**Product**
A ready-to-fly quadcopter camera drone for beginners aged 14 and over.

**Who needs it**
A toy importer sells it under several store chains' labels. The chains reopen the price every year, so cost must be low from the start. Customers crash often and mend little.

**Targets**
- 100,000 aircraft a year.
- Factory cost of USD 12 with camera and battery, without hand controller and charger.
- Within 310 x 310 mm over the turning propellers and 140 mm high.
- 130 g ready to fly.
- Lift of at least 1.5 times its weight on a fresh battery.
- Six minutes of hover.
- Control to 100 m with our present 2.4 GHz hand controller.

**Camera**
- Takes the importer's Wi-Fi module: board 28 x 28 x 0.8 mm, lens 8 mm across and 8.6 mm tall, two 2 mm holes on one diagonal, 11 mm each way from the centre. It needs 5 V and 0.9 W.
- Set by hand from 15 degrees up to 50 degrees down, and stays there in flight.
- Clears flat ground at every setting.
- Comes off without tools, as the aircraft is also sold without it.
- Withstands a careless 10 N push.

**Use**
- Battery changed without tools and charged outside the aircraft.
- Propeller changed at home with a small screwdriver.
- A jammed propeller cuts the power within one second.
- Survives rough and upside-down landings on grass.
- Has places for propeller guards, a later accessory.

**Maker**
- A plastics moulder with a toy assembly hall.
- Moulds must be simple, with side movements only where nothing else works.
- Assemblers have hand drivers and small presses; there is no soldering on the line.

The designer's answer:

**Lift from small, cheap motors**

The mass target comes first. 130 g weighs 1.28 N, so the brief asks for 1.9 N of lift. Small aircraft gain weight as they are detailed, so I aim for 0.61 N a rotor, 2.44 N in all.

USD 12 rules out brushless motors: each needs a three-phase driver, where a brushed motor needs one transistor. I take four 8.5 x 20 mm coreless brushed motors of 5 g. At 2.2 A each gives (2.2 - 0.15) x 0.707 mN m/A = 1.45 mN m.

Direct drive would be cheapest. At 36,000 rpm that torque turns only a 47 mm propeller of my blade shape, since torque goes with speed squared and diameter to the fifth. Its lift would be about 0.36 N, or 1.4 N for four, short of the 1.9 N asked. So I gear down 5 to 1, from 12 to 60 teeth of module 0.4. With 15% lost, the rotor gets 6.2 mN m at 7,200 rpm, or 4.7 W. A 120 mm disc needs at least 2.9 W for 0.61 N, so the blades must be about 62% efficient. That is plausible, but it needs a thrust stand.

Rotor shafts 160 mm apart put the tips at 280 mm overall and leave 40 mm between neighbouring discs. Diagonal rotors turn alike, so there are two propellers of each hand. They are PP, which bends in a crash.

The gears only work if their centres hold 14.4 mm. Seating motor and shaft in the shells would put two mouldings' errors into that distance. Instead one carrier of glass-filled PA6 holds the motor and both shaft bushes. One mould half cores the motor's seat and the shaft's tube down to the lower bush. The 2 mm class shaft is hardened stainless steel in oiled bronze bushes. Lift passes from the propeller's cross screw into the shaft, then through the gear's hub to the lower bush. I estimate the rotor's first critical speed at 9,700 rpm, or 8,600 with the nylon warm and damp. The margin over 7,200 needs testing.

**One cell**

Two cells in series would ease the currents, but a second 16 g cell is an eighth of the 130 g allowed. One 3.7 V, 600 mAh pouch rated at 25 C can give 15 A; four motors at full throttle take 8.8 A. Hover takes about 4 x 1.4 A, plus 0.4 A for electronics and camera: 6 A, which empties the cell in 0.1 h.

A jammed motor would draw about 4.2 V / 0.47 ohm = 9 A. The board therefore measures each motor's current, holds it to 2.6 A and stops all four after half a second at that limit.

**The shell is the frame**

A flat frame with bolted arms and a cover would need more pieces and leave wires to hide. Two ABS shells, parted on one level plane, make body, arms and motor pods together. At the arm's neck, about 31 mm from the rotor, lift bends it by only 0.61 x 31 = 19 N mm, so knocks and mould filling govern the 0.9 mm wall. Twelve screws from below close the shells, and eight of them also clamp the drive carriers. The upper shell is gated inside its crown, so the visible gloss has no scar.

The cell lies low in the belly on two rails. An ABS tray forms a tunnel over it, carries the flight board and provides the catch for a hinged door. The board sits in rubber grommets, because its motion sensor shouldn't feel the gears. The battery plug is joined outside the door and tucked into a lane above the cell.

Motor and lamp wires run inside each arm through a slotted rib. Ten keyed plugs meet the board, whose aerial and battery lead are soldered beforehand on the bench. The 31 mm wire aerial is a quarter wave at 2.4 GHz and stays inside the plastic.

**A camera that hangs from one side**

A motorised gimbal costs too much and weighs too much. The camera turns on a plain journal, and a squeezed O-ring holds its setting. A yoke on both sides would be stiffer but needs a second arm and pivot. I accept one side and brace it with ribs. A pin in a window stops the tilt at 20 degrees up and 60 down.

The bracket's two toes slide forward over ledges in the belly, and a barb keeps them there. A 10 N push at the camera's far edge acts 48 mm from the bracket arm's socket. The hollow 5.2 mm square arm has a section modulus of about 20 mm³, so it sees 480 / 20 = 24 MPa in bending. A push up or down at the camera's front, about 50 mm ahead of the arm, adds 14 MPa of shear from twisting. Together they make about 34 MPa, below ABS's yield of about 40. The 5 mm journal is worse off: taking the 480 N mm alone, it would see 480 / 12 = 40 MPa, right at yield.

The tilt axis sits 37 mm above the floor. The housing's farthest front corner is at most 27.6 mm from it, which leaves 9 mm at any setting. Two PP skids reach down to suit. Each is the same front to back, so one mould serves both sides. The feet stand 101 mm apart.

**Building it and opening it again**

At 100,000 a year every plastic piece is injection moulded. The door is drawn along its latch and the bracket along its cross arm, so neither needs a slide. The skid, the camera's front and the propellers do need them, for cross holes.

Pinions, gears, bushes and motors are pressed together as four drive units. Lamps, switch, camera socket and door go into the lower shell, and the tray traps the last three. Drives, board and plugs follow, then the upper shell, propellers, camera and skids. The battery goes in last.

A propeller comes off with one screw. A worn motor is harder: the camera, all four propellers and twelve shell screws must come off first. I accept that at this price.

**Against the brief**

- **Size:** met, 280 mm square and 126.5 mm high.
- **Mass:** missed. The pieces add up to about 149 g, mostly because the body is deep. Before release both shells must become shallower, and the other mouldings lighter, until 19 g is gone; how much each can give has to be worked out, and the wires above the board will have less room. The model doesn't have this weight saving yet: it still has the deep shells and the heavier mouldings.
- **Lift:** to be tested. 2.44 N over 1.46 N is 1.67 on a fresh cell, falling to about 1.5 at half charge. That is a thin margin, and the motor's resistance is assumed.
- **Hover:** to be tested. Six minutes uses the whole cell, with no reserve. That has to come from the weight saved: at 130 g a motor hovers on about 1.24 A, and 0.6 Ah / 5.4 A gives 6.7 minutes.
- **Radio range:** to be tested.
- **Camera module, tilt range and ground clearance:** met, with 20 degrees up, 60 down and 9 mm of clearance. The friction's hold in flight is to be tested.
- **Camera removal:** met, with one tab and one plug.
- **10 N push:** to be tested. The arm works out in bending and twist, but the one-sided pivot is the weak place. Before release its journal must become thicker, unless a sum shows that the screw's flange and the barrel's rim relieve it enough.
- **Battery and propeller changes:** met. The door should open at about 8 N, to be tested.
- **Jam cut-off:** half a second by design, to be tested.
- **Landings:** to be tested. Upside down, the spacer under the propeller loads the upper bush, and a pip 0.2 mm below the shaft catches it if anything gives.
- **Guards:** each pod has a notch and a nub for them; the fit is to be tested with the accessory.
- **Moulds and line work:** met, with slides only for cross holes and no soldering on the line. The camera's plug is too wide for the grommet's hole, so it goes on its lead after threading.
- **Cost:** not costed. Bought parts, mouldings and assembly have to be priced against the USD 12 before release. Brushed motors, the hand-set camera and the shared skid mould serve it.

The motor towers are closed on top. Each winding makes 1.4² x 0.41 = 0.8 W in hover, and air enters only from below. I expect cans near 70 °C, which also needs a test.

design.py (build123d, millimetres) builds the pieces and their assembly, and ends with product, the parts list, where each made piece names the folder of its shop programs. Its other words: bodies: what moves as one, the first standing still; joins: how the copies of a body hold; joints: a tree, each at 0 in the pose drawn; holds_by: the pair that keeps a setting, or hand, or load; stops: copies that meet at the end of a range; couples: gears, screws, belts and cables; followers: pushed along until they touch; cables: drawn only; order: each copy with the way it comes from, and how far; show: about six seconds of the product at work; in_place: wound, tied or threaded where it sits; limbs: a latch, tab or flap that bends as part of its piece; yearly: how many are made in a year; spec: the ratings, loads, sizes and flows of such a product; drives: what moves each axis; balances: it walks, flies, swims or balances; tolerances: datums, sizes and fits that matter, by piece. Part 1 of 2:

FILE: design.py
"""Toy camera quadcopter: an X-shaped shell, four geared brushed drives, two skids and a tilting camera."""

import functools
import math

from build123d import *


# Heights are measured from the seam between the shells. On an arm, s runs outward along the diagonal and t across it.
SEAM_Z = 89  # seam above the floor
SPAN = 160  # between neighbouring rotor shafts
ROTOR_S = SPAN / math.sqrt(2)
ARM_ANGLES = (-45, -135, 135, 45)  # front left, front right, rear right, rear left
ARMS = [Rot(0, 0, angle) for angle in ARM_ANGLES]
WALL, RIB, CASE = 0.9, 1, 0.9  # shells, ribs, the camera's housing
DRAFT = 0.6
PLAY = 0.25  # round moulded pieces that move

# Skin
WAIST = 36  # centre to the rim between two arms
WAIST_S = WAIST / math.sqrt(2)
POD_R = 18
RIM = [(WAIST_S, WAIST_S), (37, 17.5), (51, 13), (68, 10.5), (82, 9.7), (91, 10.5), (98, 13.2), (105, 16.3), (ROTOR_S, POD_R)]  # s, half width
CROWN = [(0, 25.5, 2.6), (30, 22.7, 2.3), (55, 17.5, 2.2), (80, 12.3, 2.2), (96, 11, 2.3), (ROTOR_S, 12, 2.4)]  # radius, height, fullness
KEEL = [(0, 28.8, 4), (30, 26.6, 3.6), (47, 21, 3.2), (60, 16, 2.8), (74, 11.5, 2.6), (86, 9, 2.6), (93, 9.5, 2.6), (101, 12.8, 2.7), (ROTOR_S, 14, 2.8)]  # radius, depth, fullness
FAN_S = 58  # up to here the sections swing from the waist round to square with the arm
RIM_DRAFT = 2
STATIONS = [WAIST_S + (ROTOR_S - WAIST_S) * k / 36 for k in range(36)] + [ROTOR_S]
LAP_H, LAP_GAP = 0.8, 0.12  # lap joint
SPRUE_D, SPRUE_STUB = 3, 0.3  # the gates, inside the crown and under the camera bracket

# Drive, inside the pod
MODULE, PINION_TEETH, GEAR_TEETH = 0.4, 12, 60
PRESSURE_ANGLE, SHIFT, BACKLASH = 20, 0.3, 0.12
RATIO = GEAR_TEETH / PINION_TEETH
CENTRES = MODULE * (PINION_TEETH + GEAR_TEETH) / 2
MOTOR_S = ROTOR_S - CENTRES
MOTOR_D, MOTOR_L, MOTOR_NOSE = 8.5, 20, 3  # coreless motor 8520
MOTOR_SHAFT_D, MOTOR_SHAFT_OUT, MOTOR_LEAD_D = 1, 5, 0.7
MOTOR_Z = -2  # front face of the can, on the carrier's plate
MOTOR_SLEEVE, MOTOR_GRIP, MOTOR_SLEEVE_D = 7, 5, 10.4
MOTOR_BORE, MOTOR_RIBS, MOTOR_RIB_W, MOTOR_RIB_ANGLE = 8.6, 3, 0.3, 30  # the can touches only the crush ribs, and the sleeve gives between them
LEAD_CLIP = 1.8  # how far the fork for the motor's leads stands off the sleeve
CARRIER_Z = -3  # underside of the plate
CARRIER_FOOT, CARRIER_EARS = 15.2, [(-CENTRES, 8.2), (-CENTRES, -8.2)]  # from the rotor shaft
CARRIER_PEG_D, CARRIER_PEG_L, CARRIER_POST_D, CARRIER_EAR_W = 1.5, 2.5, 3.4, 4
CARRIER_WEB, CARRIER_NECK_H, CARRIER_NECK_GAP = 1.8, 3, 0.3  # the web to the shaft's tube and the ears' necks keep the rotor's whirl above its top speed
BUSH_BORE, BUSH_D, BUSH_L = 2, 4, 2.5
TUBE_D = 5.6
END_PLAY = 0.4
GEAR_HUB_Z = CARRIER_Z - END_PLAY
GEAR_TOP, GEAR_FACE, GEAR_WEB, GEAR_RIM_R, GEAR_HUB_D = -4, 2.4, 0.8, 10.3, 4
PINION_Z, PINION_L, PINION_BORE = -7, 4, 0.97
SHAFT_D, SHAFT_Z, SHAFT_L = 1.97, -8.5, 44
KNURL_D, KNURL_L = 2.1, 5
SHAFT_FLAT, SHAFT_FLAT_L = 0.7, 7  # from the axis; it clocks and drives the propeller
THRUST_GAP, THRUST_PIP_D, FLOOR_RIB_Z = 0.2, 1.6, -10.6  # the pip under the shaft, and the ribs that carry it
PRESS, BUSH_PRESS, SLIP = 0.06, 0.04, 0.2  # interference of the motor and of a bush; clearance of moulded seats

# Pod
TOWER_D, TOWER_TOP, TOWER_DRAFT = 11.4, 24, 3
TOWER_S = MOTOR_S - 0.3  # leaves room for the leads beside the can
COWL_TOP, COWL_ROOT, COWL_TIP_R, COWL_MOTOR_R, COWL_EDGE = 18, 7, 5.2, 6, 2
TUBE_TOP = COWL_TOP - WALL - SLIP
SLEEVE_D, SLEEVE_BORE, SLEEVE_L = 3.5, 2.1, 4.5
NOTCH_R, NOTCH_Z, NOTCH_ANGLE = 8.5, 6, 45  # seat for a propeller guard
NUB_R, NUB_D, NUB_Z = 15.3, 3, -11.8
VENT_R, VENT_SPOKE = 11, 3  # four windows under the gear
LOUVRE_S, LOUVRE_L, LOUVRE_W, LOUVRE_T = 89, 10, 2, 2  # let air in to the motor

# Propeller
PROP_R = 60
PROP_Z = TUBE_TOP + SLEEVE_L  # foot of the hub
HUB_D, HUB_TOP, HUB_FOOT = 4, 37.5, 0.5
BLADE_Z = 35.3
BLADE_OUTLINE = [(0.5, 1.5), (7, 4), (PROP_R, 2.6), (PROP_R, -6.8), (10, -14.2), (4.8, -5.5), (0.5, -1.5)]  # radius, ahead of the hub
BLADE_CORNERS = [3, 2.5, 3.5, 2, 1.5]
BLADE_ROOT, BLADE_TIP = (5, 17.5, 24, 1.5), (3.2, 7.5, 16, 1)  # ahead, behind, pitch angle, thickness
BLADE_EDGE, BLADE_CAMBER = 0.65, 0.05
CROSS_SCREW_Z, CROSS_BOSS, CROSS_PILOT, CROSS_HOLE = 32.5, 6.2, 1, 1.25
PROP_SWEEP = 10
PROP_HANDS = (1, -1, 1, -1)  # 1 is anticlockwise; diagonals turn alike, so the rear pair is the other hand

# Thread-forming screws
SCREW_D, SCREW_L, LONG_SCREW_L = 1.7, 5, 6
PILOT_D, CLEAR_D, BOSS_D, WELL_D = 1.3, 2, 3.4, 3.6
CROSS_SCREW_D, CROSS_SCREW_L = 1.2, 6
BOARD_SCREW_D, BOARD_SCREW_FLANGE = 1.4, 5.5
ARM_SCREW_S, ARM_SCREW_Z = 44, 13  # the bosses meet at this height
POD_SCREWS = [(ROTOR_S + s, t) for s, t in CARRIER_EARS]  # through both shells and the carrier's ears

# Skids
SKID_X, SKID_Y = 44.5, 38
SKID_SEAT_Z, SKID_PEG_D, SKID_PEG_L = -12, 3, 6
SKID_POST, SKID_ROD, SKID_BAR = (8, 3.8), (4.8, 2.8), (3.6, 2.2)  # across, fore and aft
SKID_BAR_Z, SKID_KNEE_Z = -36, -44
SKID_FOOT_Z = SKID_ROD[1] / 2 - SEAM_Z
SKID_SPLAY = [(0, 0), (10, 0), (17, 0.2), (25, 2.8), (34, 5), (48, 6), (64, 6)]  # drop below the seat, outward
SKID_LINE = [(SKID_Y, SKID_SEAT_Z), (SKID_Y, -30), (48, -56), (55, SKID_FOOT_Z), (30, SKID_FOOT_Z), (16, -85.5)]  # y, z of half the loop
SKID_BENDS = [35, 75, 7.5, 50, 50]
SKID_BRACE, SKID_BRACE_T = [(0, -16.9), (-6, -18.8), (-10.5, -20.1), (-10.5, -21.3), (-3, -29.5), (0, -30)], 2.4  # x, z of the web under the belly
SKID_SCREW, SKID_EAR_Z, SKID_EAR = (-5, 34.5), -21, 1.5  # behind the web

# Lamps and wire ribs in the arms
LAMP_S, LENS_L, LENS_W, LENS_SEAT_Z, LENS_Z, LENS_SLOPE = 75, 12, 5.2, -7, -11.6, 15
LENS_FLANGE = 1
LED_D = 3
WIRE_RIB_S, WIRE_T, WIRE_Z, WIRE_RIB_TOP = 65, 4.5, -5, -3
LAMP_LEAD_D, WIRE_PINCH = 0.6, 0.05  # slots and forks are so much narrower than the pair of wires in them

# Battery bay
BATTERY = (25, 43, 8.5)
BATTERY_Y, BATTERY_Z = 5, -21
BAY_HALF, BAY_FRONT, BAY_REAR = 13, -16.8, 27
RAIL_X, RAIL_FRONT, RAIL_REAR, RAIL_RAMP = 9.5, -12, 20, (3.5, 2)  # the cell slides on two rails; length and drop of their lead-in
TRAY_Z, TRAY_ROOF, TRAY_FLANGE = -22, -11.7, 1.2
TRAY_SCREWS = [(20.5, 13.6), (-20.5, 13.6)]
TRAY_WINDOW = (-13, 0)  # y; the cell's heat leaves through both sides
HINGE_Y, HINGE_Z, HINGE_PEG_D, HINGE_PEG_X = 25, -23.4, 2.4, 16
DOOR_HALF, DOOR_FRONT, DOOR_GAP = BAY_HALF - PLAY, 24.5, 1.5
DOOR_RIB_X, DOOR_STOP_Z = 9.2, -9.5
DOOR_SWING = 105  # its back then lies on the edge of the opening, with its heel still under the cell
CATCH_Y, CATCH_H = HINGE_Y, 3  # straight above the hinge, where the barb runs level
LATCH_W, LATCH_BITE, LATCH_BACK, LATCH_RAMP = 13, 0.8, 55, 32  # the last two are the slopes of the barb's faces
POWER_SOCKET, POWER_PLUG, POWER_PLUG_IN, POWER_PITCH, POWER_LEAD_D = (8.6, 11, 4.6), (7, 13, 3.2), 5, 4, 1.6  # two bullet contacts
POWER_X, POWER_SOCKET_Y = -3, 0  # where the mated pair is stowed
POWER_Z = TRAY_ROOF + WALL + POWER_SOCKET[2] / 2
SWITCH, SWITCH_AT, SWITCH_TRAVEL, SWITCH_LEVER = (3.7, 8.5, 3.5), (-19, 7), 2, (1.5, 2, 4)
CAMERA_SOCKET, CAMERA_PLUG, CAMERA_SOCKET_AT, CAMERA_PLUG_IN = (3.7, 7.3, 4.2), (2.4, 4.4, 9), (19, 7), 3  # three-way, 1.25 pitch
SWITCH_Z, CAMERA_SOCKET_Z = (TRAY_Z - SLIP - size[2] for size in (SWITCH, CAMERA_SOCKET))  # floors of their pockets
PLUG_GRIP = 0.03

# Flight board
BOARD, BOARD_T, BOARD_CORNER, BOARD_Z = (42, 40), 0.8, 2, -2
BOARD_POSTS = [(11, -15), (-11, -15), (-16, 15), (16, 15)]  # no square, so the board goes on one way only
BOARD_HOLE, BOARD_POST_D, SPIGOT_D = 4, 4.4, 3
RING_D, RING_FLANGE, RING_FITTED = 6, 1, 0.85  # rubber grommets; a flange free and squeezed
# Upright sockets: length, width and height of the body, number and pitch of the pins, their holes
MOTOR_SOCKET, LAMP_SOCKET, SIGNAL_SOCKET = ((6, 4.4, 5.5), 2, 2, 0.8), ((4.3, 3.2, 4.2), 2, 1.25, 0.5), ((5.5, 3.2, 4.2), 3, 1.25, 0.5)
SOCKET_WALL, SOCKET_FLOOR, SOCKET_PIN_L, PLUG_PROUD = 0.5, 1, 2.3, 1.5
SOCKET_X, MOTOR_SOCKET_Y = 18.3, 7.4
CORNERS = [(1, -1), (-1, -1), (-1, 1), (1, 1)]  # arms 1 to 4
MOTOR_SOCKETS = [(x * SOCKET_X, y * MOTOR_SOCKET_Y) for x, y in CORNERS]
LAMP_SOCKETS = [(x * SOCKET_X, -14.2) if y < 0 else (x * 14.2, 0) for x, y in CORNERS]
SWITCH_SOCKET_AT, SIGNAL_SOCKET_AT = (-SOCKET_X, 0), (SOCKET_X, 0)
BATTERY_PADS = [(8.6, 17.5), (11.8, 17.5)]  # plus, minus
AERIAL_PAD, WIRE_HOLE = (0, -16.3), 0.7
AERIAL_D, AERIAL_L, AERIAL_RISE = 0.6, 31, 19  # a quarter wave at 2.4 GHz

# Camera: y and z from the tilt axis
TILT_Y, TILT_Z = -23, -52
TILT_UP, TILT_DOWN = 20, 60
CAMERA, CAMERA_CORNER, CAMERA_DEPTH, CAMERA_EDGE = 41, 5.5, 18.5, 1.2
DRUM_D, DRUM_X = 34, -27.5
BARREL_D, BARREL_RIM_X, BARREL_END_X = 32.5, -27.9, -34
BEZEL_D, BEZEL_BASE_D, BEZEL_BORE, BEZEL_H = 31.5, 34, 25.3, 2.6
BEZEL_PEG_R, BEZEL_PEG_D = 15.3, 1.5
WINDOW_D, WINDOW_Z, FACE_HOLE = 16, -0.7, 18.4
MODULE_BOARD, MODULE_T, MODULE_Y, MODULE_LENS_D = 28, 0.8, -9, 8
CAMERA_SCREWS = [(11, 11), (-11, -11)]  # x, z
LEAD_HOLE, LEAD_LAND_Y = (11, -9), 15
GROMMET_HOLE, GROMMET_BORE, GROMMET_D, GROMMET_FLANGE, GROMMET_PANEL = 4, 2.5, 6.5, 1.2, 1
TIE_BUNDLE, TIE_W, TIE_T, TIE_HEAD = 2, 2.5, 1, (5, 4.7, 3.6)
JOURNAL_D, FRICTION_CORD, FRICTION_FITTED = 5, 1.5, 1.2
PIVOT_LUG_R, DRIVER_HOLE = 4.8, 5.5
GUSSET_Z, GUSSET_TIP, GUSSET_FOOT = 4.8, 2, 3  # inside the side drum: off the tilt axis, and their height at the seam and on the face
ROOT_R = 0.3  # at the feet of these gussets and of the side barrel's ribs
STOP_R, STOP_D = 9.5, 2.4
ARM_REACH, ARM_W, CROSS_ARM = 25.5, 7.6, 5.2  # the mount behind the camera
MOUNT_Z, MOUNT_W, MOUNT_FRONT, MOUNT_REAR = -29.8, 13.5, -22, 20.5  # pad under the belly
POST_W, BRACKET_W = 6.2, 10
TOES = [(-14.5, 7), (3.6, BRACKET_W)]  # y of each ledge's edge, and the toe's width; unlike, so the camera faces forward only
TOE_L, TOE_T, TOE_NECK, TOE_TRAVEL, TOE_TIGHT, LEDGE_H = 2.2, 1.8, 2, 2.6, 0.04, 2.6
CLIP_Y, CLIP_L, CLIP_T, CLIP_BITE, CLIP_TAB = 17, 2, 1.2, 0.8, (3.5, 6)  # the barb that keeps the toes home; reach and drop of its tab
GATE_Y, GATE_RELIEF = -3.5, (8, 0.8)  # the lower shell's sprue, and the bracket's relief over it


def slope(angle):
    return math.tan(math.radians(angle))


def peg(d, root, tip, taper=DRAFT, mode=Mode.ADD):
    """A round boss or core pin along z: d across at its tip, wider by the draft toward its root."""
    ends = (d / 2 + abs(tip - root) * slope(taper), d / 2)
    with Locations((0, 0, (root + tip) / 2)):
        if taper:
            Cone(*(ends if tip > root else ends[::-1]), abs(tip - root), mode=mode)
        else:
            Cylinder(d / 2, abs(tip - root), mode=mode)


def rib(length, width, root, tip, corner=0.0, taper=DRAFT, mode=Mode.ADD):
    """A rib, pad or pocket along z: length by width at its tip, wider by the draft toward its root."""
    with BuildPart() as body:
        with BuildSketch():
            if corner >= width / 2:
                SlotOverall(length, width)
            elif corner:
                RectangleRounded(length, width, corner)
            else:
                Rectangle(length, width)
        extrude(amount=-abs(tip - root))
        if taper:
            draft(body.faces().sort_by(Axis.Z)[1:-1], Plane.XY, taper)
    add(Plane((0, 0, tip), (1, 0, 0), (0, 0, tip - root)).location * body.part, mode=mode)


def fair(rows, column, x, first=0.0):
    """A draughtsman's spline through one column of a table: it starts at the slope first and ends level."""
    xs, ys = [row[0] for row in rows], [row[column] for row in rows]
    steps = [b - a for a, b in zip(xs, xs[1:])]
    rates = [(b - a) / step for a, b, step in zip(ys, ys[1:], steps)]
    slopes = [first] + [0.0] * len(steps)
    for _ in range(12):
        for i in range(1, len(steps)):
            slopes[i] = (steps[i] * (3 * rates[i - 1] - slopes[i - 1]) + steps[i - 1] * (3 * rates[i] - slopes[i + 1])) / (2 * (steps[i - 1] + steps[i]))
    x = min(x, xs[-1])
    i = max(0, sum(x > v for v in xs) - 1)
    u = (x - xs[i]) / steps[i]
    return (1 - u) ** 2 * ((1 + 2 * u) * ys[i] + u * steps[i] * slopes[i]) + u * u * ((3 - 2 * u) * ys[i + 1] + (u - 1) * steps[i] * slopes[i + 1])


# ---------------------------------------------------------------- shells


def skin_point(side, s, turn):
    """A point of the upper (1) or lower (-1) skin, on the section from an arm's ridge (turn 0) to the rim at s (turn 1)."""
    rows = CROWN if side > 0 else KEEL
    half = fair(RIM, 1, s, -1)
    swing = min((s - WAIST_S) / (FAN_S - WAIST_S), 1)
    ridge = s * (1 - (1 - swing) ** 2 * (1 + 1.8 * swing))
    full = fair(rows, 2, ridge)
    out, up = math.sin(turn * math.pi / 2), math.cos(turn * math.pi / 2)
    size = (abs(out) ** full + abs(up) ** full) ** (1 / full)
    out, up = out / size, up / size
    out *= 1 - slope(RIM_DRAFT) * up * fair(rows, 1, s) / math.hypot(s - ridge, half)
    x, y = ridge + out * (s - ridge), out * half
    return Vector(x, y, side * up * fair(rows, 1, math.hypot(x, y)))


def wall_point(side, s, turn, inset):
    """The same point, inset into the wall; it stays in the planes where neighbouring patches meet."""
    point = skin_point(side, s, turn)
    x, y, z = (skin_point(side, s + 1e-3, turn) - point).cross(skin_point(side, s, turn + 1e-3) - point).normalized() * side
    if s == WAIST_S:
        x = y = (x + y) / 2 * (turn > 0)
    return point - Vector(x * (s < ROTOR_S), y * (turn > 0), z * (turn < 1)) * inset


@functools.cache
def hull(side, inset=0.0, past=0.0):
    """One half of the body as a solid: a flank lofted from the waist to the rotor, turned round the pod, and patterned. past carries the rim on beyond the seam."""
    sections = []
    for s in STATIONS:
        points = [wall_point(side, s, k / 12, inset) for k in range(13)]
        skirt = [Edge.make_line(points[-1], points[-1] - Vector(0, 0, side * past))] if past else []
        sections.append(Wire([Edge.make_spline(points, parameters=list(range(13))), *skirt]))
    flank = Shell.make_loft(sections).faces()
    pod = [Face.revolve(edge, -90, Axis((ROTOR_S, 0, 0), (0, 0, 1))).transform_geometry(Matrix()) for face in flank for edge in face.edges() if abs((edge @ 0.5).X - ROTOR_S) < 1e-4]
    faces = [face.rotate(Axis.Z, angle) for angle in ARM_ANGLES for half in (*flank, *pod) for face in (half, half.mirror(Plane.XZ))]
    rim = [edge for face in faces for edge in face.edges() if all(abs((edge @ u).Z + side * past) < 1e-5 for u in (0, 0.5, 1))]
    return Solid(Shell([*faces, Face(Wire(rim))]))


def rim_outline(inset):
    """The shells' outline at the seam."""
    flank = Edge.make_spline([wall_point(1, s, 1, inset) for s in STATIONS], parameters=STATIONS)
    radius = (flank @ 1).Y
    pod = Edge.make_three_point_arc((ROTOR_S, radius), (ROTOR_S + radius, 0), (ROTOR_S, -radius))
    return Face(Wire([edge.rotate(Axis.Z, angle) for angle in ARM_ANGLES for edge in (flank, pod, flank.mirror(Plane.XZ))]))


def tower(inset):
    """Motor tower, and the cowl that runs from it to the rotor shaft."""
    near, far = COWL_MOTOR_R - inset, COWL_TIP_R - inset
    lean = math.asin((near - far) / (ROTOR_S - TOWER_S))
    a = (TOWER_S + near * math.sin(lean), near * math.cos(lean))
    b = (ROTOR_S + far * math.sin(lean), far * math.cos(lean))
    with BuildPart() as part:
        with BuildSketch(Plane.XY.offset(COWL_ROOT)):
            with BuildLine():
                Line((a[0], -a[1]), (b[0], -b[1]))
                ThreePointArc((b[0], -b[1]), (ROTOR_S + far, 0), b)
                Line(b, a)
                ThreePointArc(a, (TOWER_S - near, 0), (a[0], -a[1]))
            make_face()
        extrude(amount=COWL_TOP - inset - COWL_ROOT, taper=TOWER_DRAFT)
        fillet(part.edges().group_by(Axis.Z)[-1], COWL_EDGE - inset)
        with Locations((TOWER_S, 0)):
            peg(TOWER_D - 2 * inset, COWL_ROOT - 1, TOWER_TOP - inset, TOWER_DRAFT)
        fillet(part.edges().group_by(Axis.Z)[-1], 1.6 - inset)
    return part.part


def guard_notch(grow):
    """The quarter that is sunk into the top of a pod, about the rotor shaft."""
    with BuildPart() as part:
        with Locations(Location((-grow * math.sqrt(2), 0, 0), (0, 0, -NOTCH_ANGLE)) * Pos(POD_R, POD_R)):
            rib(2 * POD_R, 2 * POD_R, COWL_TOP, NOTCH_Z - grow, taper=RIM_DRAFT)
        peg(2 * (NOTCH_R - grow) - 1, 0, COWL_TOP + 2, RIM_DRAFT, Mode.SUBTRACT)
    return part.part


@functools.cache
def upper_body(inset):
    """The upper shell as a solid: its outside, or with the wall as inset the room in it."""
    with BuildPart() as part:
        add(hull(1, inset))
        with Locations(*[arm * Pos(ROTOR_S, 0) for arm in ARMS]):
            add(guard_notch(inset), mode=Mode.SUBTRACT)
        with Locations(*ARMS):
            add(tower(inset))
        if inset == WALL:
            add(Solid.extrude(Pos(0, 0, -1) * rim_outline((WALL - LAP_GAP) / 2), (0, 0, 1.1 + LAP_H)))  # rebate of the lap joint
    return part.part


@functools.cache
def upper_fittings():
    with BuildPart() as pod_set:
        with Locations((MOTOR_S + MOTOR_D / 2, 0)):
            rib(3.4, WALL, TOWER_TOP, MOTOR_Z + MOTOR_L + SLIP)  # keeps the motor down in its sleeve
        with Locations((ROTOR_S, 0)):
            peg(TUBE_D + 2 * SLIP + 2 * WALL, COWL_TOP, TUBE_TOP - 1.5)  # steadies the top of the carrier's tube
            peg(TUBE_D + 2 * SLIP, TUBE_TOP - 1.5, COWL_TOP, 0, Mode.SUBTRACT)
            peg(TUBE_D + 2 * SLIP, TUBE_TOP - 1.5, TUBE_TOP - 1.1, 30, Mode.SUBTRACT)
        add(tower(WALL / 2), mode=Mode.INTERSECT)
    with BuildPart() as part:  # screw bosses
        for places, z in (([(ARM_SCREW_S, 0)], ARM_SCREW_Z), (POD_SCREWS, MOTOR_Z)):
            with Locations(*[arm * Pos(s, t) for arm in ARMS for s, t in places]):
                peg(BOSS_D, TOWER_TOP, z)
                peg(PILOT_D + 0.05, TOWER_TOP, z, -DRAFT, Mode.SUBTRACT)
        add(hull(1, WALL / 2, 3), mode=Mode.INTERSECT)
        with Locations(*ARMS):
            add(pod_set.part)
    return part.part


def upper_openings():
    with BuildPart() as part:
        with Locations(*[arm * Pos(ROTOR_S, 0) for arm in ARMS]):
            peg(SLEEVE_D + 0.8, COWL_TOP + 1, TUBE_TOP - 1)
    return part.part


def sprue_stub():
    """What the degating drill leaves of the sprue inside the crown."""
    root, r = CROWN[0][1] - WALL, SPRUE_D / 2
    with BuildPart() as part:
        with BuildSketch(Plane.XZ):
            Polygon((0, root + WALL / 2), (0, root - SPRUE_STUB), (r, root - SPRUE_STUB - r / slope(59)), (r, root + WALL / 2), align=None)
        revolve(axis=Axis.Z)
    return part.part


def make_upper_shell():
    with BuildPart() as shell:
        add(upper_body(0))
        add(upper_body(WALL), mode=Mode.SUBTRACT)
        add(upper_fittings())
        add(sprue_stub())
        add(upper_openings(), mode=Mode.SUBTRACT)
    return shell.part


SKID_SEATS = [(x * SKID_X, y * SKID_Y) for x in (1, -1) for y in (1, -1)]
SKID_SCREWS = [(x * (SKID_X + SKID_SCREW[0]), y * SKID_SCREW[1]) for x in (1, -1) for y in (1, -1)]
DEEP, POD_DEEP = MOUNT_Z - 2, -KEEL[-1][1] - 2  # below all of the lower shell, and below a pod


def bracket_seat(z, side):
    """A face that the camera bracket bears on from above (1) or below (-1); it leans by the bracket's draft, so that they touch right across."""
    return Pos(0, 0, z + side * BRACKET_W / 2 * slope(DRAFT)) * Rot(0, side * DRAFT, 0)


@functools.cache
def lower_body(inset):
    """The lower shell as a solid: its outside, or with the wall as inset the room in it."""
    with BuildPart() as part:
        add(hull(-1, inset, 2 * LAP_H if inset else 0))
        with Locations(bracket_seat(MOUNT_Z, -1) * Pos(0, (MOUNT_FRONT + MOUNT_REAR) / 2)):
            rib(MOUNT_W - 2 * inset, MOUNT_REAR - MOUNT_FRONT - 2 * inset, BATTERY_Z - MOUNT_Z, inset, 2 - inset, TOWER_DRAFT)  # camera pad
        if not inset:
            add(Solid.extrude(rim_outline((WALL + LAP_GAP) / 2), (0, 0, LAP_H)))  # lip of the lap joint
            with Locations(*[arm * Pos(ROTOR_S + NUB_R, 0) for arm in ARMS]):
                add(nub())
            with Locations((0, GATE_Y)):
                peg(SPRUE_D, MOUNT_Z + WALL / 2, MOUNT_Z - SPRUE_STUB, 0)  # what the cutter leaves of the sprue
            with Locations(*SKID_SCREWS):
                peg(BOSS_D, SKID_EAR_Z + 4, SKID_EAR_Z)  # pads for the skids' ears
    return part.part


def nub():
    with BuildPart() as part:
        peg(NUB_D, CARRIER_Z - 3, NUB_Z, 5)
        fillet(part.edges().group_by(Axis.Z)[0], 1.1)
    return part.part


@functools.cache
def lower_fittings():
    """Bosses, ribs and pockets inside the lower shell."""
    with BuildPart() as arm_set:
        with Locations((ARM_SCREW_S, 0)):
            peg(WELL_D + 2 * WALL, DEEP, ARM_SCREW_Z)
        with Locations(*POD_SCREWS):
            peg(WELL_D + 2 * WALL, POD_DEEP, MOTOR_Z - SLIP)
        with Locations(Pos(MOTOR_S, 0) * Rot(0, 0, 90)):
            rib(2 * CARRIER_EARS[0][1] + CARRIER_EAR_W + 0.15, CARRIER_EAR_W + 0.15, 0, CARRIER_Z, CARRIER_EAR_W, mode=Mode.SUBTRACT)  # seats that locate the carrier's ears
        with Locations((ROTOR_S + POD_R - 0.8, 0)):
            rib(4, RIB, POD_DEEP, CARRIER_Z)  # ties the outer post to the wall
        with Locations((ROTOR_S + CARRIER_FOOT, 0)):
            peg(CARRIER_POST_D, POD_DEEP, CARRIER_Z)
            peg(CARRIER_PEG_D + 0.1, CARRIER_Z, CARRIER_Z - CARRIER_PEG_L - 1, 0, Mode.SUBTRACT)
        with Locations((ROTOR_S, 0)):
            peg(THRUST_PIP_D, POD_DEEP, SHAFT_Z - THRUST_GAP, 5)  # holds the shaft up while its propeller is off, and takes a landing upside down
            with PolarLocations(0, 2, 0, 180):
                rib(2 * POD_R, WALL, POD_DEEP, FLOOR_RIB_Z)
        with Locations((LAMP_S, 0)):
            rib(LENS_L + 2 * WALL, LENS_W + 2 * WALL, -20, LENS_SEAT_Z, LENS_W)
        with Locations((WIRE_RIB_S, 0)):
            rib(WALL, 2 * POD_R, -20, WIRE_RIB_TOP)
            for t, lead in ((WIRE_T, MOTOR_LEAD_D), (-WIRE_T, LAMP_LEAD_D)):
                with Locations((0, t)):
                    rib(3, 2 * lead - WIRE_PINCH, 1, WIRE_Z - 1, mode=Mode.SUBTRACT)
    with BuildPart() as rail:
        with Locations((0, (RAIL_FRONT + RAIL_REAR) / 2)):
            rib(WALL, RAIL_REAR - RAIL_FRONT, DEEP, BATTERY_Z)
        split(bisect_by=Plane((0, RAIL_REAR - RAIL_RAMP[0], BATTERY_Z), z_dir=(0, RAIL_RAMP[1], RAIL_RAMP[0])), keep=Keep.BOTTOM)
    with BuildPart() as part:
        with Locations(*ARMS):
            add(arm_set.part)
        with Locations(*SKID_SEATS):
            rib(SKID_POST[0] + 0.4 + 2 * WALL, SKID_POST[1] + 0.4 + 2 * WALL, DEEP, SKID_SEAT_Z + WALL, SKID_POST[1])
            peg(SKID_PEG_D + 2 * RIB, SKID_SEAT_Z, SKID_SEAT_Z + SKID_PEG_L + 0.5 + WALL)
        with Locations(*SKID_SCREWS):
            peg(BOSS_D, DEEP, SKID_EAR_Z + SCREW_L)
        with Locations(*TRAY_SCREWS):
            peg(BOSS_D, DEEP, TRAY_Z)
            peg(PILOT_D, TRAY_Z, DEEP, 0, Mode.SUBTRACT)
        with Locations(*[(side * (BAY_HALF + RIB / 2), BAY_FRONT + 2) for side in (1, -1)]):
            rib(3.6, WALL, DEEP, TRAY_Z)  # the front of the tray stands on these
        with Locations((RAIL_X, 0), (-RAIL_X, 0)):
            add(rail.part)
        with Locations(*[(side * (BAY_HALF + HINGE_PEG_X + 0.8) / 2, HINGE_Y) for side in (1, -1)]):
            rib(HINGE_PEG_X - BAY_HALF - 0.2, HINGE_PEG_D + PLAY + 2 * RIB, DEEP, TRAY_Z)  # hinge bosses, clear of the door's opening
            rib(6, HINGE_PEG_D + PLAY, TRAY_Z, HINGE_Z - (HINGE_PEG_D + PLAY) / 2, mode=Mode.SUBTRACT)
        for at, (width, length, _), floor in ((SWITCH_AT, SWITCH, SWITCH_Z), (CAMERA_SOCKET_AT, CAMERA_SOCKET, CAMERA_SOCKET_Z)):
            with Locations(at):
                rib(width + SLIP + 2 * WALL, length + SLIP + 2 * WALL, DEEP, TRAY_Z)
                rib(width + SLIP, length + SLIP, TRAY_Z, floor, mode=Mode.SUBTRACT)
        add(hull(-1, WALL / 2, 15), mode=Mode.INTERSECT)
        with Locations(*[bracket_seat(MOUNT_Z + LEDGE_H, 1) * Pos(0, y - TOE_L / 2 + 0.1) for y, _ in TOES]):
            rib(MOUNT_W - WALL, TOE_L - 0.4, WALL / 2 - LEDGE_H, 0, taper=RIM_DRAFT)  # ledges for the camera bracket's toes
    return part.part


@functools.cache
def lower_openings():
    """Wells, windows and vents that are open from below."""
    with BuildPart() as arm_set:
        for places, deep, z in (([(ARM_SCREW_S, 0)], DEEP, ARM_SCREW_Z), (POD_SCREWS, POD_DEEP, CARRIER_Z)):
            with Locations(*places):
                peg(WELL_D, deep, z - WALL)
                peg(CLEAR_D, z - WALL, z, 0)
        with Locations((LAMP_S, 0)):
            rib(LENS_L, LENS_W, DEEP, LENS_SEAT_Z, LENS_W)
        with Locations((LOUVRE_S, LOUVRE_T), (LOUVRE_S, -LOUVRE_T)):
            rib(LOUVRE_L, LOUVRE_W, POD_DEEP, LENS_SEAT_Z, LOUVRE_W)
        with BuildSketch(Plane((ROTOR_S, 0, POD_DEEP))) as windows:
            Circle(VENT_R)
            with PolarLocations(0, 2, 0, 180):
                Rectangle(2 * POD_R, VENT_SPOKE, mode=Mode.SUBTRACT)
            fillet(windows.vertices(), 1.5)
        extrude(amount=FLOOR_RIB_Z - POD_DEEP)
    with BuildPart() as part:
        with Locations(*ARMS):
            add(arm_set.part)
        with Locations(*SKID_SEATS):
            rib(SKID_POST[0] + 0.4, SKID_POST[1] + 0.4, DEEP, SKID_SEAT_Z, SKID_POST[1])
            peg(SKID_PEG_D, SKID_SEAT_Z, SKID_SEAT_Z + SKID_PEG_L + 0.5, 0)
        with Locations(*SKID_SCREWS):
            peg(PILOT_D, DEEP, SKID_EAR_Z + SCREW_L, 0)
        with Locations(SWITCH_AT):
            rib(SWITCH_LEVER[0] + 1, SWITCH_LEVER[1] + SWITCH_TRAVEL + 1, DEEP, SWITCH_Z)
        with Locations(CAMERA_SOCKET_AT):
            rib(CAMERA_PLUG[0] + 0.4, CAMERA_PLUG[1] + 0.4, DEEP, CAMERA_SOCKET_Z)
        for y, width in TOES:
            with Locations(((BRACKET_W - width) / 2, y + (TOE_NECK + TOE_TRAVEL + SLIP) / 2)):
                rib(width + 0.1, TOE_NECK + TOE_TRAVEL + SLIP, DEEP, MOUNT_Z + WALL + 0.1, taper=0)  # for the camera bracket's toes
        with Locations((0, CLIP_Y - CLIP_L / 2)):
            rib(BRACKET_W + 0.1, CLIP_L + 0.1, DEEP, MOUNT_Z + WALL + 0.1, taper=0)  # and for its barb
        with Locations((0, DOOR_FRONT - DOOR_GAP + 10)):
            rib(2 * BAY_HALF, 20, DEEP, 2)  # the battery door's opening
    return part.part


def make_lower_shell():
    with BuildPart() as shell:
        add(lower_body(0))
        add(lower_body(WALL), mode=Mode.SUBTRACT)
        add(lower_fittings())
        add(lower_openings(), mode=Mode.SUBTRACT)
    return shell.part


# ---------------------------------------------------------------- battery bay

LATCH_TOP = -PLAY
LATCH_CREST_Y = CATCH_Y - LATCH_BITE / slope(LATCH_BACK) - 0.3  # a pull of about 8 N on the ledge opens the door
LATCH_NOSE_Z = LATCH_TOP - 0.7  # the ramp runs down to here, well under the catch
LATCH_TIP_Y = LATCH_CREST_Y - 0.3 - (LATCH_BITE - LATCH_NOSE_Z) / slope(LATCH_RAMP)


def door_blank(front=DOOR_FRONT):
    """The door's width and top, drafted toward the tail."""
    with BuildPart() as part:
        with Locations(Plane.XZ.location * Pos(0, LATCH_TOP - 15)):
            rib(2 * DOOR_HALF - 0.3, 30 - 0.3, -front, -DOOR_FRONT - 15)
    return part.part


def make_battery_door():
    with BuildPart() as inner:  # hinge lugs and stops
        with Locations(Plane.XZ.location):
            with Locations((DOOR_HALF, HINGE_Z)):
                rib(4.4, HINGE_PEG_D + 1, -WAIST - 2, -HINGE_Y)
            with Locations((DOOR_RIB_X, DOOR_STOP_Z - 8.5)):
                rib(RIB + 0.2, 17, -WAIST - 2, -BATTERY_Y - BATTERY[1] / 2 - 0.3)  # keeps the cell in
            with Locations((DOOR_RIB_X, DOOR_STOP_Z - 1.3)):
                rib(RIB + 0.1, 2.2, -BAY_REAR - 1, -DOOR_FRONT)  # lands on the tray when the door is shut
        mirror(about=Plane.YZ)
        add(hull(-1, WALL / 2, 15), mode=Mode.INTERSECT)
    with BuildPart() as forward:  # the latch's tongue and the hinge's knuckles reach in past the skin
        with Locations(*[Location((side * DOOR_HALF, HINGE_Y, HINGE_Z), (0, 90, 0)) for side in (1, -1)]):
            Cylinder(HINGE_PEG_D / 2 + 0.4, 4.3)
        with Locations(Plane.XZ.location * Pos(0, LATCH_TOP)):
            rib(LATCH_W, 2 * RIB + 0.1, -WAIST, -LATCH_TIP_Y)
        add(hull(-1, WALL / 2, 15), mode=Mode.INTERSECT)
        add(door_blank(LATCH_TIP_Y - 1), mode=Mode.INTERSECT)
    with BuildPart() as door:
        add(hull(-1))
        with Locations(Plane.XZ.location * Pos(0, -5)):
            rib(10, 1.4, -WAIST + 1, -WAIST - 1.2, 0.7, TOWER_DRAFT)  # finger ledge
        add(hull(-1, WALL, 2 * LAP_H), mode=Mode.SUBTRACT)
        add(inner.part)
        add(door_blank(), mode=Mode.INTERSECT)
        add(forward.part)
        with BuildSketch(Plane.YZ):  # the tongue's tip is cut back to the ramp
            Polygon((LATCH_TIP_Y - 0.1, LATCH_NOSE_Z - 0.1 * slope(LATCH_RAMP)), (LATCH_CREST_Y - 0.3, LATCH_BITE), (LATCH_TIP_Y - 0.1, LATCH_BITE), align=None)
        extrude(amount=LATCH_W, both=True, mode=Mode.SUBTRACT)
        with BuildSketch(Plane.YZ):  # barb
            Polygon((CATCH_Y - LATCH_NOSE_Z / slope(LATCH_BACK), LATCH_NOSE_Z), (LATCH_CREST_Y + 0.3, LATCH_BITE), (LATCH_CREST_Y - 0.3, LATCH_BITE), (LATCH_TIP_Y, LATCH_NOSE_Z), align=None)
        extrude(amount=LATCH_W / 2 - 0.2, both=True)
        with Locations(*[Location((side * (DOOR_HALF + HINGE_PEG_X - 0.5) / 2, HINGE_Y, HINGE_Z), (0, 90, 0)) for side in (1, -1)]):
            Cylinder(HINGE_PEG_D / 2, HINGE_PEG_X - DOOR_HALF + 0.5)
    return door.part


BOARD_TOP = BOARD_Z + BOARD_T
POST_TOP, SPIGOT_TOP = BOARD_Z - RING_FITTED, BOARD_TOP + RING_FITTED


def tray_blank(top=TRAY_ROOF + WALL):
    """The tray's outside, up to its roof or, higher, to the top of the door's catch."""
    grow = 2 * (TRAY_ROOF + WALL - top) * slope(DRAFT)
    with BuildPart() as part:
        with Locations((0, (BAY_FRONT - RIB + BAY_REAR) / 2)):
            rib(2 * (BAY_HALF + RIB) + grow, BAY_REAR - BAY_FRONT + RIB + grow, TRAY_Z, top)
    return part.part


def make_battery_tray():
    roof = TRAY_ROOF + WALL
    with BuildPart() as portal:  # the door's catch, on two cheeks; the battery's leads and plug pass under it
        with BuildSketch(Plane.YZ):
            Polygon((CATCH_Y - 5, roof - WALL), (BAY_REAR + 1, roof - WALL), (BAY_REAR + 1, CATCH_H), (CATCH_Y, CATCH_H), align=None)
        extrude(amount=BAY_HALF + 2, both=True)
        add(tray_blank(CATCH_H), mode=Mode.INTERSECT)
        with Locations((0, CATCH_Y - 5)):
            rib(2 * BAY_HALF - 0.4, 10, CATCH_H, roof - WALL, mode=Mode.SUBTRACT)
        with Locations((0, BAY_REAR)):
            rib(2 * BAY_HALF - 0.2, 2 * (BAY_REAR - CATCH_Y) + 0.4, roof - WALL, 0, mode=Mode.SUBTRACT)
        with BuildSketch(Plane.YZ):  # lead-in for the barb
            Polygon((BAY_REAR - 1, 0), (BAY_REAR + 1, 0), (BAY_REAR + 1, 1.2), align=None)
        extrude(amount=BAY_HALF - 0.1, both=True, mode=Mode.SUBTRACT)
    with BuildPart() as tray:
        add(tray_blank())
        with Locations((0, 9.5)):
            rib(2 * TRAY_SCREWS[0][0] + 4.4, 17, TRAY_Z, TRAY_Z + TRAY_FLANGE, 2)  # shuts the switch and the camera socket in their pockets
        with Locations(*[(x + math.copysign(2.1, x), y) for x, y in (SWITCH_AT, CAMERA_SOCKET_AT)]):
            rib(6, 6.4, TRAY_Z + TRAY_FLANGE, TRAY_Z, 0.5, mode=Mode.SUBTRACT)  # open to the side, for their pins and ready-made leads
        with Locations(*TRAY_SCREWS):
            peg(CLEAR_D, TRAY_Z, TRAY_Z + TRAY_FLANGE, 0, Mode.SUBTRACT)
        for x, y in BOARD_POSTS:
            with Locations((x, y)):
                peg(BOARD_POST_D, TRAY_Z if abs(x) > BAY_HALF else TRAY_ROOF, POST_TOP)
                peg(SPIGOT_D, POST_TOP, SPIGOT_TOP)  # centres the grommet, and stops the screw
                peg(0.75 * BOARD_SCREW_D, SPIGOT_TOP, SPIGOT_TOP - LONG_SCREW_L - 0.6, mode=Mode.SUBTRACT)
                peg(BOARD_POST_D - 2 * WALL, TRAY_Z, SPIGOT_TOP - LONG_SCREW_L - 0.6 - WALL, mode=Mode.SUBTRACT)
        with Locations((0, BAY_FRONT + 25)):
            rib(2 * BAY_HALF, 50, TRAY_Z, TRAY_ROOF, mode=Mode.SUBTRACT)  # the battery's tunnel
        with Locations((0, sum(TRAY_WINDOW) / 2)):
            rib(4 * BAY_HALF, TRAY_WINDOW[1] - TRAY_WINDOW[0], TRAY_Z, TRAY_ROOF, mode=Mode.SUBTRACT)
        with BuildSketch(Plane.YZ):  # the roof ends short of the catch, with a lead-in for the cell
            Polygon((DOOR_FRONT - 2, TRAY_ROOF), (BAY_REAR + 1, TRAY_ROOF), (BAY_REAR + 1, roof + 1), (DOOR_FRONT, roof + 1), (DOOR_FRONT, roof - 0.35), align=None)
        extrude(amount=BAY_HALF, both=True, mode=Mode.SUBTRACT)
        add(portal.part)
        with Locations((DOOR_RIB_X, DOOR_FRONT - 1), (-DOOR_RIB_X, DOOR_FRONT - 1)):
            rib(2, 2, roof, DOOR_STOP_Z, taper=0)  # the door lands on these
        with Locations(*[(POWER_X + side * (POWER_SOCKET[0] + WALL + 0.4) / 2, POWER_SOCKET_Y) for side in (1, -1)]):
            rib(WALL, POWER_SOCKET[1], roof, roof + 1.2)  # lane for the stowed battery plug
    return tray.part


def socket_place(at):
    """On top of the board, with the row of pins along the nearer side."""
    return Location((*at, BOARD_T), (0, 0, math.copysign(90, at[0])))


def socket_pins(kind):
    _, pins, pitch, _ = kind
    return [Pos((k - (pins - 1) / 2) * pitch, 0) for k in range(pins)]


BOARD_SOCKETS = [*[(MOTOR_SOCKET, at) for at in MOTOR_SOCKETS], *[(LAMP_SOCKET, at) for at in (*LAMP_SOCKETS, SWITCH_SOCKET_AT)], (SIGNAL_SOCKET, SIGNAL_SOCKET_AT)]


def make_flight_board():
    with BuildPart() as board:
        with BuildSketch():
            RectangleRounded(*BOARD, BOARD_CORNER)
            with Locations(*BOARD_POSTS):
                Circle(BOARD_HOLE / 2, mode=Mode.SUBTRACT)
            with Locations(AERIAL_PAD):
                Circle(WIRE_HOLE / 2, mode=Mode.SUBTRACT)
        extrude(amount=BOARD_T)
        for kind, at in BOARD_SOCKETS:
            with Locations(*[socket_place(at) * pin for pin in socket_pins(kind)]):
                Hole(kind[3] / 2, 2 * BOARD_T)
    return board.part


def make_lamp_lens():
    top = LENS_SEAT_Z + LENS_FLANGE
    with BuildPart() as lens:  # under the arm
        rib(LENS_L - 0.2, LENS_W - 0.2, LENS_SEAT_Z, LENS_Z - 4, LENS_W)
        split(bisect_by=Plane((0, 0, LENS_Z), z_dir=(-slope(LENS_SLOPE), 0, 1)))
        fillet(lens.faces().sort_by(Axis.Z)[0].edges(), 0.6)
        rib(LENS_L + 1.4, LENS_W + 1.4, top, LENS_SEAT_Z, LENS_W)
        peg(LED_D + SLIP, top, top - 4.3, 0, Mode.SUBTRACT)
        for x in (-3.7, 3.7):
            with Locations((x, 0)):
                peg(2.4, top, LENS_Z + 1.4 + x * slope(LENS_SLOPE), mode=Mode.SUBTRACT)
    return lens.part


# ---------------------------------------------------------------- drive, about the rotor shaft


def make_drive_carrier():
    """Holds the motor and both bushes at the gears' centre distance; two shell screws clamp its ears."""
    sleeve_top = MOTOR_Z + MOTOR_SLEEVE
    with BuildPart() as carrier:
        with BuildSketch(Plane.XY.offset(CARRIER_Z)):
            SlotCenterPoint(((CARRIER_FOOT - CENTRES) / 2, 0), (CARRIER_FOOT, 0), 2 * CARRIER_PEG_D)
            SlotCenterPoint((-CENTRES, 0), CARRIER_EARS[0], CARRIER_EAR_W)
            with Locations(*CARRIER_EARS):
                Circle(CLEAR_D / 2, mode=Mode.SUBTRACT)
        extrude(amount=MOTOR_Z - CARRIER_Z)
        peg(TUBE_D, CARRIER_Z, TUBE_TOP)
        with Locations((-CENTRES, 0)):
            peg(MOTOR_SLEEVE_D, CARRIER_Z, sleeve_top)
            with Locations(*[(-MOTOR_SLEEVE_D / 2 - LEAD_CLIP / 2 + 0.3, side * (MOTOR_LEAD_D + (WALL - WIRE_PINCH) / 2)) for side in (1, -1)]):
                rib(LEAD_CLIP + 0.6, WALL - 0.1, CARRIER_Z, sleeve_top - 0.4)  # fork that pinches the motor's leads
            neck = 2 * (CARRIER_EARS[0][1] - CARRIER_NECK_GAP) - BOSS_D
            rib(CARRIER_EAR_W - 2 * CARRIER_NECK_H * slope(DRAFT), neck, MOTOR_Z, MOTOR_Z + CARRIER_NECK_H)  # the ears' necks end just short of the upper shell's bosses
        with Locations((-CENTRES / 2, 0)):
            rib(CENTRES, CARRIER_WEB, MOTOR_Z, sleeve_top - 1)
        with Locations((CARRIER_FOOT / 2 - 0.5, 0)):
            rib(CARRIER_FOOT - 1, WALL - 0.1, MOTOR_Z, 1)
        with Locations((CARRIER_FOOT, 0)):
            peg(CARRIER_PEG_D - 0.05, CARRIER_Z, CARRIER_Z - CARRIER_PEG_L)
        chamfer(carrier.edges().group_by(Axis.Z)[0], 0.3)
        with Locations((-CENTRES, 0)):
            peg(MOTOR_BORE, sleeve_top, MOTOR_Z, mode=Mode.SUBTRACT)
            with PolarLocations(MOTOR_D / 2, MOTOR_RIBS, MOTOR_RIB_ANGLE):  # turned so that the weld line at the fork is hardly bent
                rib(WALL, MOTOR_RIB_W, MOTOR_Z, sleeve_top, taper=0)
            peg(MOTOR_D - PRESS, sleeve_top, MOTOR_Z, 0, Mode.SUBTRACT)
            peg(MOTOR_D - PRESS, sleeve_top, MOTOR_Z + MOTOR_GRIP, mode=Mode.SUBTRACT)  # drafted above the band that grips
            peg(6.2, MOTOR_Z, CARRIER_Z, 0, Mode.SUBTRACT)  # passes the pinion
            peg(MOTOR_D - PRESS, sleeve_top, sleeve_top - 0.4, 30, Mode.SUBTRACT)
        for mouth, way in ((CARRIER_Z, 1), (TUBE_TOP, -1)):
            peg(BUSH_D - BUSH_PRESS, mouth, mouth + way * BUSH_L, 0, Mode.SUBTRACT)
            peg(BUSH_D - BUSH_PRESS, mouth, mouth + way * 0.3, 30, Mode.SUBTRACT)
        peg(3, TUBE_TOP - BUSH_L, CARRIER_Z + BUSH_L, mode=Mode.SUBTRACT)
    return carrier.part

def gear_outline(teeth, shift):
    """Involute teeth, the first on +x; each wheel gives half of the backlash."""
    pitch_r, angle = MODULE * teeth / 2, math.radians(PRESSURE_ANGLE)
    base_r, tip_r, root_r = pitch_r * math.cos(angle), pitch_r + MODULE * (0.9 + shift), pitch_r - MODULE * (1.25 - shift)
    half = (MODULE * (math.pi / 2 + 2 * shift * math.tan(angle)) - BACKLASH / 2) / (2 * pitch_r) + math.tan(angle) - angle
    start = max(base_r, root_r)
    flank = [(r, half - math.tan(math.acos(base_r / r)) + math.acos(base_r / r)) for r in (start + (tip_r - start) * (k / 4) ** 1.5 for k in range(5))]
    edges = []
    for k in range(teeth):
        def at(r, turn, tooth=k):
            return Vector(r * math.cos(turn + 2 * math.pi * tooth / teeth), r * math.sin(turn + 2 * math.pi * tooth / teeth))
        rise, fall = [at(r, -turn) for r, turn in flank], [at(r, turn) for r, turn in flank[::-1]]
        gap = [at(root_r, flank[0][1]), at(root_r, -flank[0][1], k + 1)]
        gap = [fall[-1], *gap, at(start, -flank[0][1], k + 1)] if start > root_r else gap
        edges += [Edge.make_spline(rise), Edge.make_line(rise[-1], fall[0]), Edge.make_spline(fall), *(Edge.make_line(a, b) for a, b in zip(gap, gap[1:]))]
    return Face(Wire(edges))


def make_main_gear():
    web = GEAR_TOP - GEAR_FACE / 2
    with BuildPart() as gear:
        extrude(Pos(0, 0, GEAR_TOP - GEAR_FACE) * gear_outline(GEAR_TEETH, -SHIFT), GEAR_FACE, dir=(0, 0, 1))
        for way in (1, -1):
            peg(2 * GEAR_RIM_R, web + way * GEAR_FACE / 2, web + way * GEAR_WEB / 2, RIM_DRAFT, Mode.SUBTRACT)
        peg(GEAR_HUB_D - 0.4, web, GEAR_HUB_Z)  # bears on the lower bush
        peg(GEAR_HUB_D, web, SHAFT_Z)
        with PolarLocations(6.3, 4, 45):
            Hole(2.7)
        peg(KNURL_D - 0.1, GEAR_HUB_Z, SHAFT_Z, 0, Mode.SUBTRACT)
        peg(KNURL_D - 0.1, GEAR_HUB_Z, GEAR_HUB_Z - 0.3, 30, Mode.SUBTRACT)
    return gear.part


def make_pinion(bore=PINION_BORE):
    with BuildPart() as pinion:
        extrude(gear_outline(PINION_TEETH, SHIFT), PINION_L, dir=(0, 0, 1))
        peg(bore, PINION_L, 0, 0, Mode.SUBTRACT)
        peg(PINION_BORE, PINION_L, PINION_L - 0.3, 30, Mode.SUBTRACT)
    return pinion.part


def make_rotor_shaft():
    with BuildPart() as shaft:
        peg(SHAFT_D, 0, SHAFT_L, 0)
        peg(KNURL_D, 0, KNURL_L, 0)
        chamfer(shaft.edges().group_by(Axis.Z)[0] + shaft.edges().group_by(Axis.Z)[-1], 0.25)
        with Locations((0, SHAFT_FLAT, SHAFT_L)):
            Box(SHAFT_D, SHAFT_D, SHAFT_FLAT_L, align=(Align.CENTER, Align.MIN, Align.MAX), mode=Mode.SUBTRACT)
        with Locations(Location((0, 0, CROSS_SCREW_Z - SHAFT_Z), (90, 0, 0))):
            Cylinder(CROSS_HOLE / 2, 2 * SHAFT_D, mode=Mode.SUBTRACT)
    return shaft.part


def make_shaft_sleeve():
    """A spacer on the shaft: at rest the propeller stands on it, and it on the upper bush."""
    with BuildPart() as sleeve:
        peg(SLEEVE_D, SLEEVE_L, 0)
        peg(SLEEVE_BORE, SLEEVE_L, 0, 0, Mode.SUBTRACT)
    return sleeve.part


def blade_line(r, side):
    """Points across the blade's blank at radius r, from its front: on the top (1), the middle (0) or the underside (-1)."""
    ahead, behind, pitch, thick = (a + (b - a) * r / PROP_R for a, b in zip(BLADE_ROOT, BLADE_TIP))
    chord, hub, points = ahead + behind, ahead / (ahead + behind), []
    for k in range(7):
        u = k / 6
        camber = 4 * BLADE_CAMBER * chord * (u * (1 - u) - hub * (1 - hub))
        depth = BLADE_EDGE + (thick - BLADE_EDGE) * 6.75 * u * (1 - u) ** 2 if u < 1 / 3 else BLADE_EDGE + (thick - BLADE_EDGE) * (1 - ((u - 1 / 3) * 1.5) ** 2)
        y = ahead - u * chord
        points.append(Vector(r, y, BLADE_Z + y * slope(pitch) + camber + side * depth / 2))
    return points


BLADE_STATIONS = [(PROP_R + 12) * k / 4 for k in range(5)]


def propeller():
    """The anticlockwise propeller."""
    shaft_top, key = SHAFT_Z + SHAFT_L, SHAFT_FLAT + 0.03
    key_foot = shaft_top - SHAFT_FLAT_L + 0.5
    with BuildPart() as blade:
        sections = []
        for r in BLADE_STATIONS:
            top, under = blade_line(r, 1), blade_line(r, -1)
            sections.append(Face(Wire([Edge.make_spline(top), Edge.make_line(top[-1], under[-1]), Edge.make_spline(under[::-1]), Edge.make_line(under[0], top[0])])))
        loft(sections)
        with BuildSketch(Plane.XY.offset(PROP_Z)) as plan:
            Polygon(*BLADE_OUTLINE[::-1], align=None)
            for corner, radius in zip(BLADE_OUTLINE[1:], BLADE_CORNERS):
                fillet(plan.vertices().sort_by_distance((*corner, 0))[0], radius)
        extrude(amount=HUB_TOP, mode=Mode.INTERSECT)
    with BuildPart() as prop:
        peg(HUB_D, BLADE_Z, PROP_Z)
        chamfer(prop.edges().group_by(Axis.Z)[0], HUB_FOOT)
        peg(HUB_D + 2 * (BLADE_Z - PROP_Z) * slope(DRAFT) - 0.4, BLADE_Z, HUB_TOP, 5)
        fillet(prop.edges().group_by(Axis.Z)[-1], 0.9)
        with Locations(Rot(0, 0, 90)):
            rib(CROSS_BOSS - 0.04, 3, BLADE_Z + 1.2, CROSS_SCREW_Z - 1.6, 0.6)  # boss of the cross screw
        with PolarLocations(0, 2):
            add(blade.part)
        peg(BUSH_BORE, PROP_Z, shaft_top + 0.1, 0, Mode.SUBTRACT)
        with BuildSketch(Plane.YZ):  # key for the shaft's flat, with a lead-in
            Polygon((key, shaft_top + 0.5), (key, key_foot + 0.8), (BUSH_BORE / 2 + 0.1, key_foot), (BUSH_BORE / 2 + 0.1, shaft_top + 0.5), align=None)
        extrude(amount=BUSH_BORE / 2, both=True)
        peg(BUSH_BORE, PROP_Z, PROP_Z + 0.4, 30, Mode.SUBTRACT)
        with Locations(Location((0, 0, CROSS_SCREW_Z), (90, 0, 0))):
            Cylinder(CROSS_PILOT / 2, CROSS_BOSS + 1, mode=Mode.SUBTRACT)
    return prop.part


def make_propeller_a():
    with BuildPart() as prop:
        add(propeller())
    return prop.part


def make_propeller_b():
    with BuildPart() as prop:
        add(mirror(propeller(), Plane.YZ, mode=Mode.PRIVATE))
    return prop.part


# ---------------------------------------------------------------- skid


def skid_splay(z):
    return fair(SKID_SPLAY, 1, SKID_SEAT_Z - z)


def make_skid():
    with BuildLine() as line:
        FilletPolyline(*[(-y, z) for y, z in SKID_LINE], *SKID_LINE[::-1], radius=SKID_BENDS + SKID_BENDS[::-1])
    loop = line.wire()

    def centre(u):
        y, z, _ = loop @ u
        return Vector(skid_splay(z), y, z)

    rings = []
    for k in range(71):
        u = k / 70
        point = centre(u)
        way = (centre(u + 1e-3) - centre(u - 1e-3)).normalized() if 0 < k < 70 else Vector(0, 0, 2 * u - 1)
        flare = max(0, (point.Z - SKID_KNEE_Z) / (SKID_SEAT_Z - SKID_KNEE_Z))
        flare *= flare * (3 - 2 * flare)
        across, along = (rod + (post - rod) * flare for rod, post in zip(SKID_ROD, SKID_POST))
        rings.append(Wire.make_ellipse(across / 2, along / 2, Plane(point, Vector(1, 0, 0) - way * way.X, way)))
    with BuildPart() as brace:
        with BuildSketch(Plane.XZ):
            Polygon(*SKID_BRACE, align=None)
        extrude(amount=SKID_BRACE_T / 2, both=True)
        draft(brace.faces().filter_by(Axis.Y), Plane((0, 0, 0), z_dir=(-1, 0, 0)), RIM_DRAFT)
    with BuildPart() as ear:
        with BuildSketch(Plane.YZ):
            Rectangle(2 * (SKID_Y - SKID_SCREW[1]) - 1.2, SKID_EAR, align=(Align.CENTER, Align.MAX))
        extrude(amount=SKID_SCREW[0] - 2.4)
        draft(ear.faces().filter_by(Axis.Y) + ear.faces().sort_by(Axis.Z)[:1], Plane((SKID_SCREW[0], 0, 0), z_dir=(-1, 0, 0)), DRAFT)
    with BuildPart() as skid:
        add(Solid.make_loft(rings))
        with Locations(*[(0, side * SKID_SCREW[1], SKID_EAR_Z) for side in (1, -1)]):
            add(ear.part)
            with Locations((SKID_SCREW[0], 0)):
                peg(CLEAR_D, 0, -2 * SKID_EAR, 0, Mode.SUBTRACT)
        with Locations((0, SKID_Y), (0, -SKID_Y)):
            add(brace.part)
        with BuildSketch(Plane.XZ):
            with Locations((skid_splay(SKID_BAR_Z), SKID_BAR_Z)):
                Ellipse(SKID_BAR[0] / 2, SKID_BAR[1] / 2)
        extrude(amount=SKID_Y + 2.3, both=True)
        with Locations((0, SKID_Y), (0, -SKID_Y)):
            peg(SKID_PEG_D - SLIP, SKID_SEAT_Z, SKID_SEAT_Z + SKID_PEG_L, 0)
        chamfer(skid.edges().group_by(Axis.Z)[-1], 0.4)
    return skid.part


# ---------------------------------------------------------------- camera, about its tilt axis

FRONT = Plane.XZ  # its z looks along the lens
BACK = Plane((0, 0, 0), (1, 0, 0), (0, 1, 0))


@functools.cache
def camera_body(side, inset):
    """The front (-1) or back (1) half of the housing as a solid, with its half of the side drum."""
    plane, size = (FRONT if side < 0 else BACK), CAMERA - 2 * inset
    with BuildPart() as drum:
        with BuildSketch(plane):
            with Locations((DRUM_X + inset, 0)):
                Rectangle(14, CAMERA, align=(Align.MIN, Align.CENTER))
        extrude(amount=DRUM_D / 2 + 1, taper=DRAFT)
        Cylinder(DRUM_D / 2 - inset, 2 * CAMERA, rotation=(0, 90, 0), mode=Mode.INTERSECT)
    with BuildPart() as half:
        if side < 0:
            with BuildSketch(plane):
                RectangleRounded(size, size, CAMERA_CORNER - inset)
            extrude(amount=CAMERA_DEPTH - inset, taper=DRAFT)
            fillet(half.edges().group_by(Axis.Y)[0], CAMERA_EDGE - inset)
        else:  # round about the axis, so that it clears the belly
            with BuildSketch(plane):
                Rectangle(size, 2 * CAMERA)
            extrude(amount=CAMERA, taper=DRAFT)
            add(Solid.make_cylinder(size / 2, 2 * CAMERA, Plane((-CAMERA, 0, 0), (0, -1, 0), (1, 0, 0))), mode=Mode.INTERSECT)
            fillet([edge for edge in half.edges() if (edge @ 0.5).Y > 1], CAMERA_CORNER - inset)
        add(drum.part)
    return half.part


def pivot_openings():
    """The window whose ends stop the side barrel's pin, and across from it the way for the pivot screw's driver, which also airs the module."""
    swing = math.radians((TILT_UP + TILT_DOWN) / 2)
    low, high = STOP_R * math.cos(swing) - STOP_D / 2 - PLAY, STOP_R + STOP_D / 2 + PLAY
    with BuildPart() as part:
        with BuildSketch(Plane.YZ.offset(DRUM_X + CASE / 2)):
            with Locations((0, (low + high) / 2)):
                Rectangle(2 * STOP_R * math.sin(swing) + STOP_D + 0.04, high - low)
        extrude(amount=1.5, both=True)
        with BuildSketch(Plane.YZ.offset((CAMERA - CASE) / 2)):
            Circle(DRIVER_HOLE / 2)
        extrude(amount=1.5, both=True)
    return part.part


def across_drum(d, length=3.0):
    """A round about the tilt axis, through the end wall of the side drum."""
    return Solid.make_cylinder(d / 2, length, Plane.YZ.offset(DRUM_X + (CASE - length) / 2))
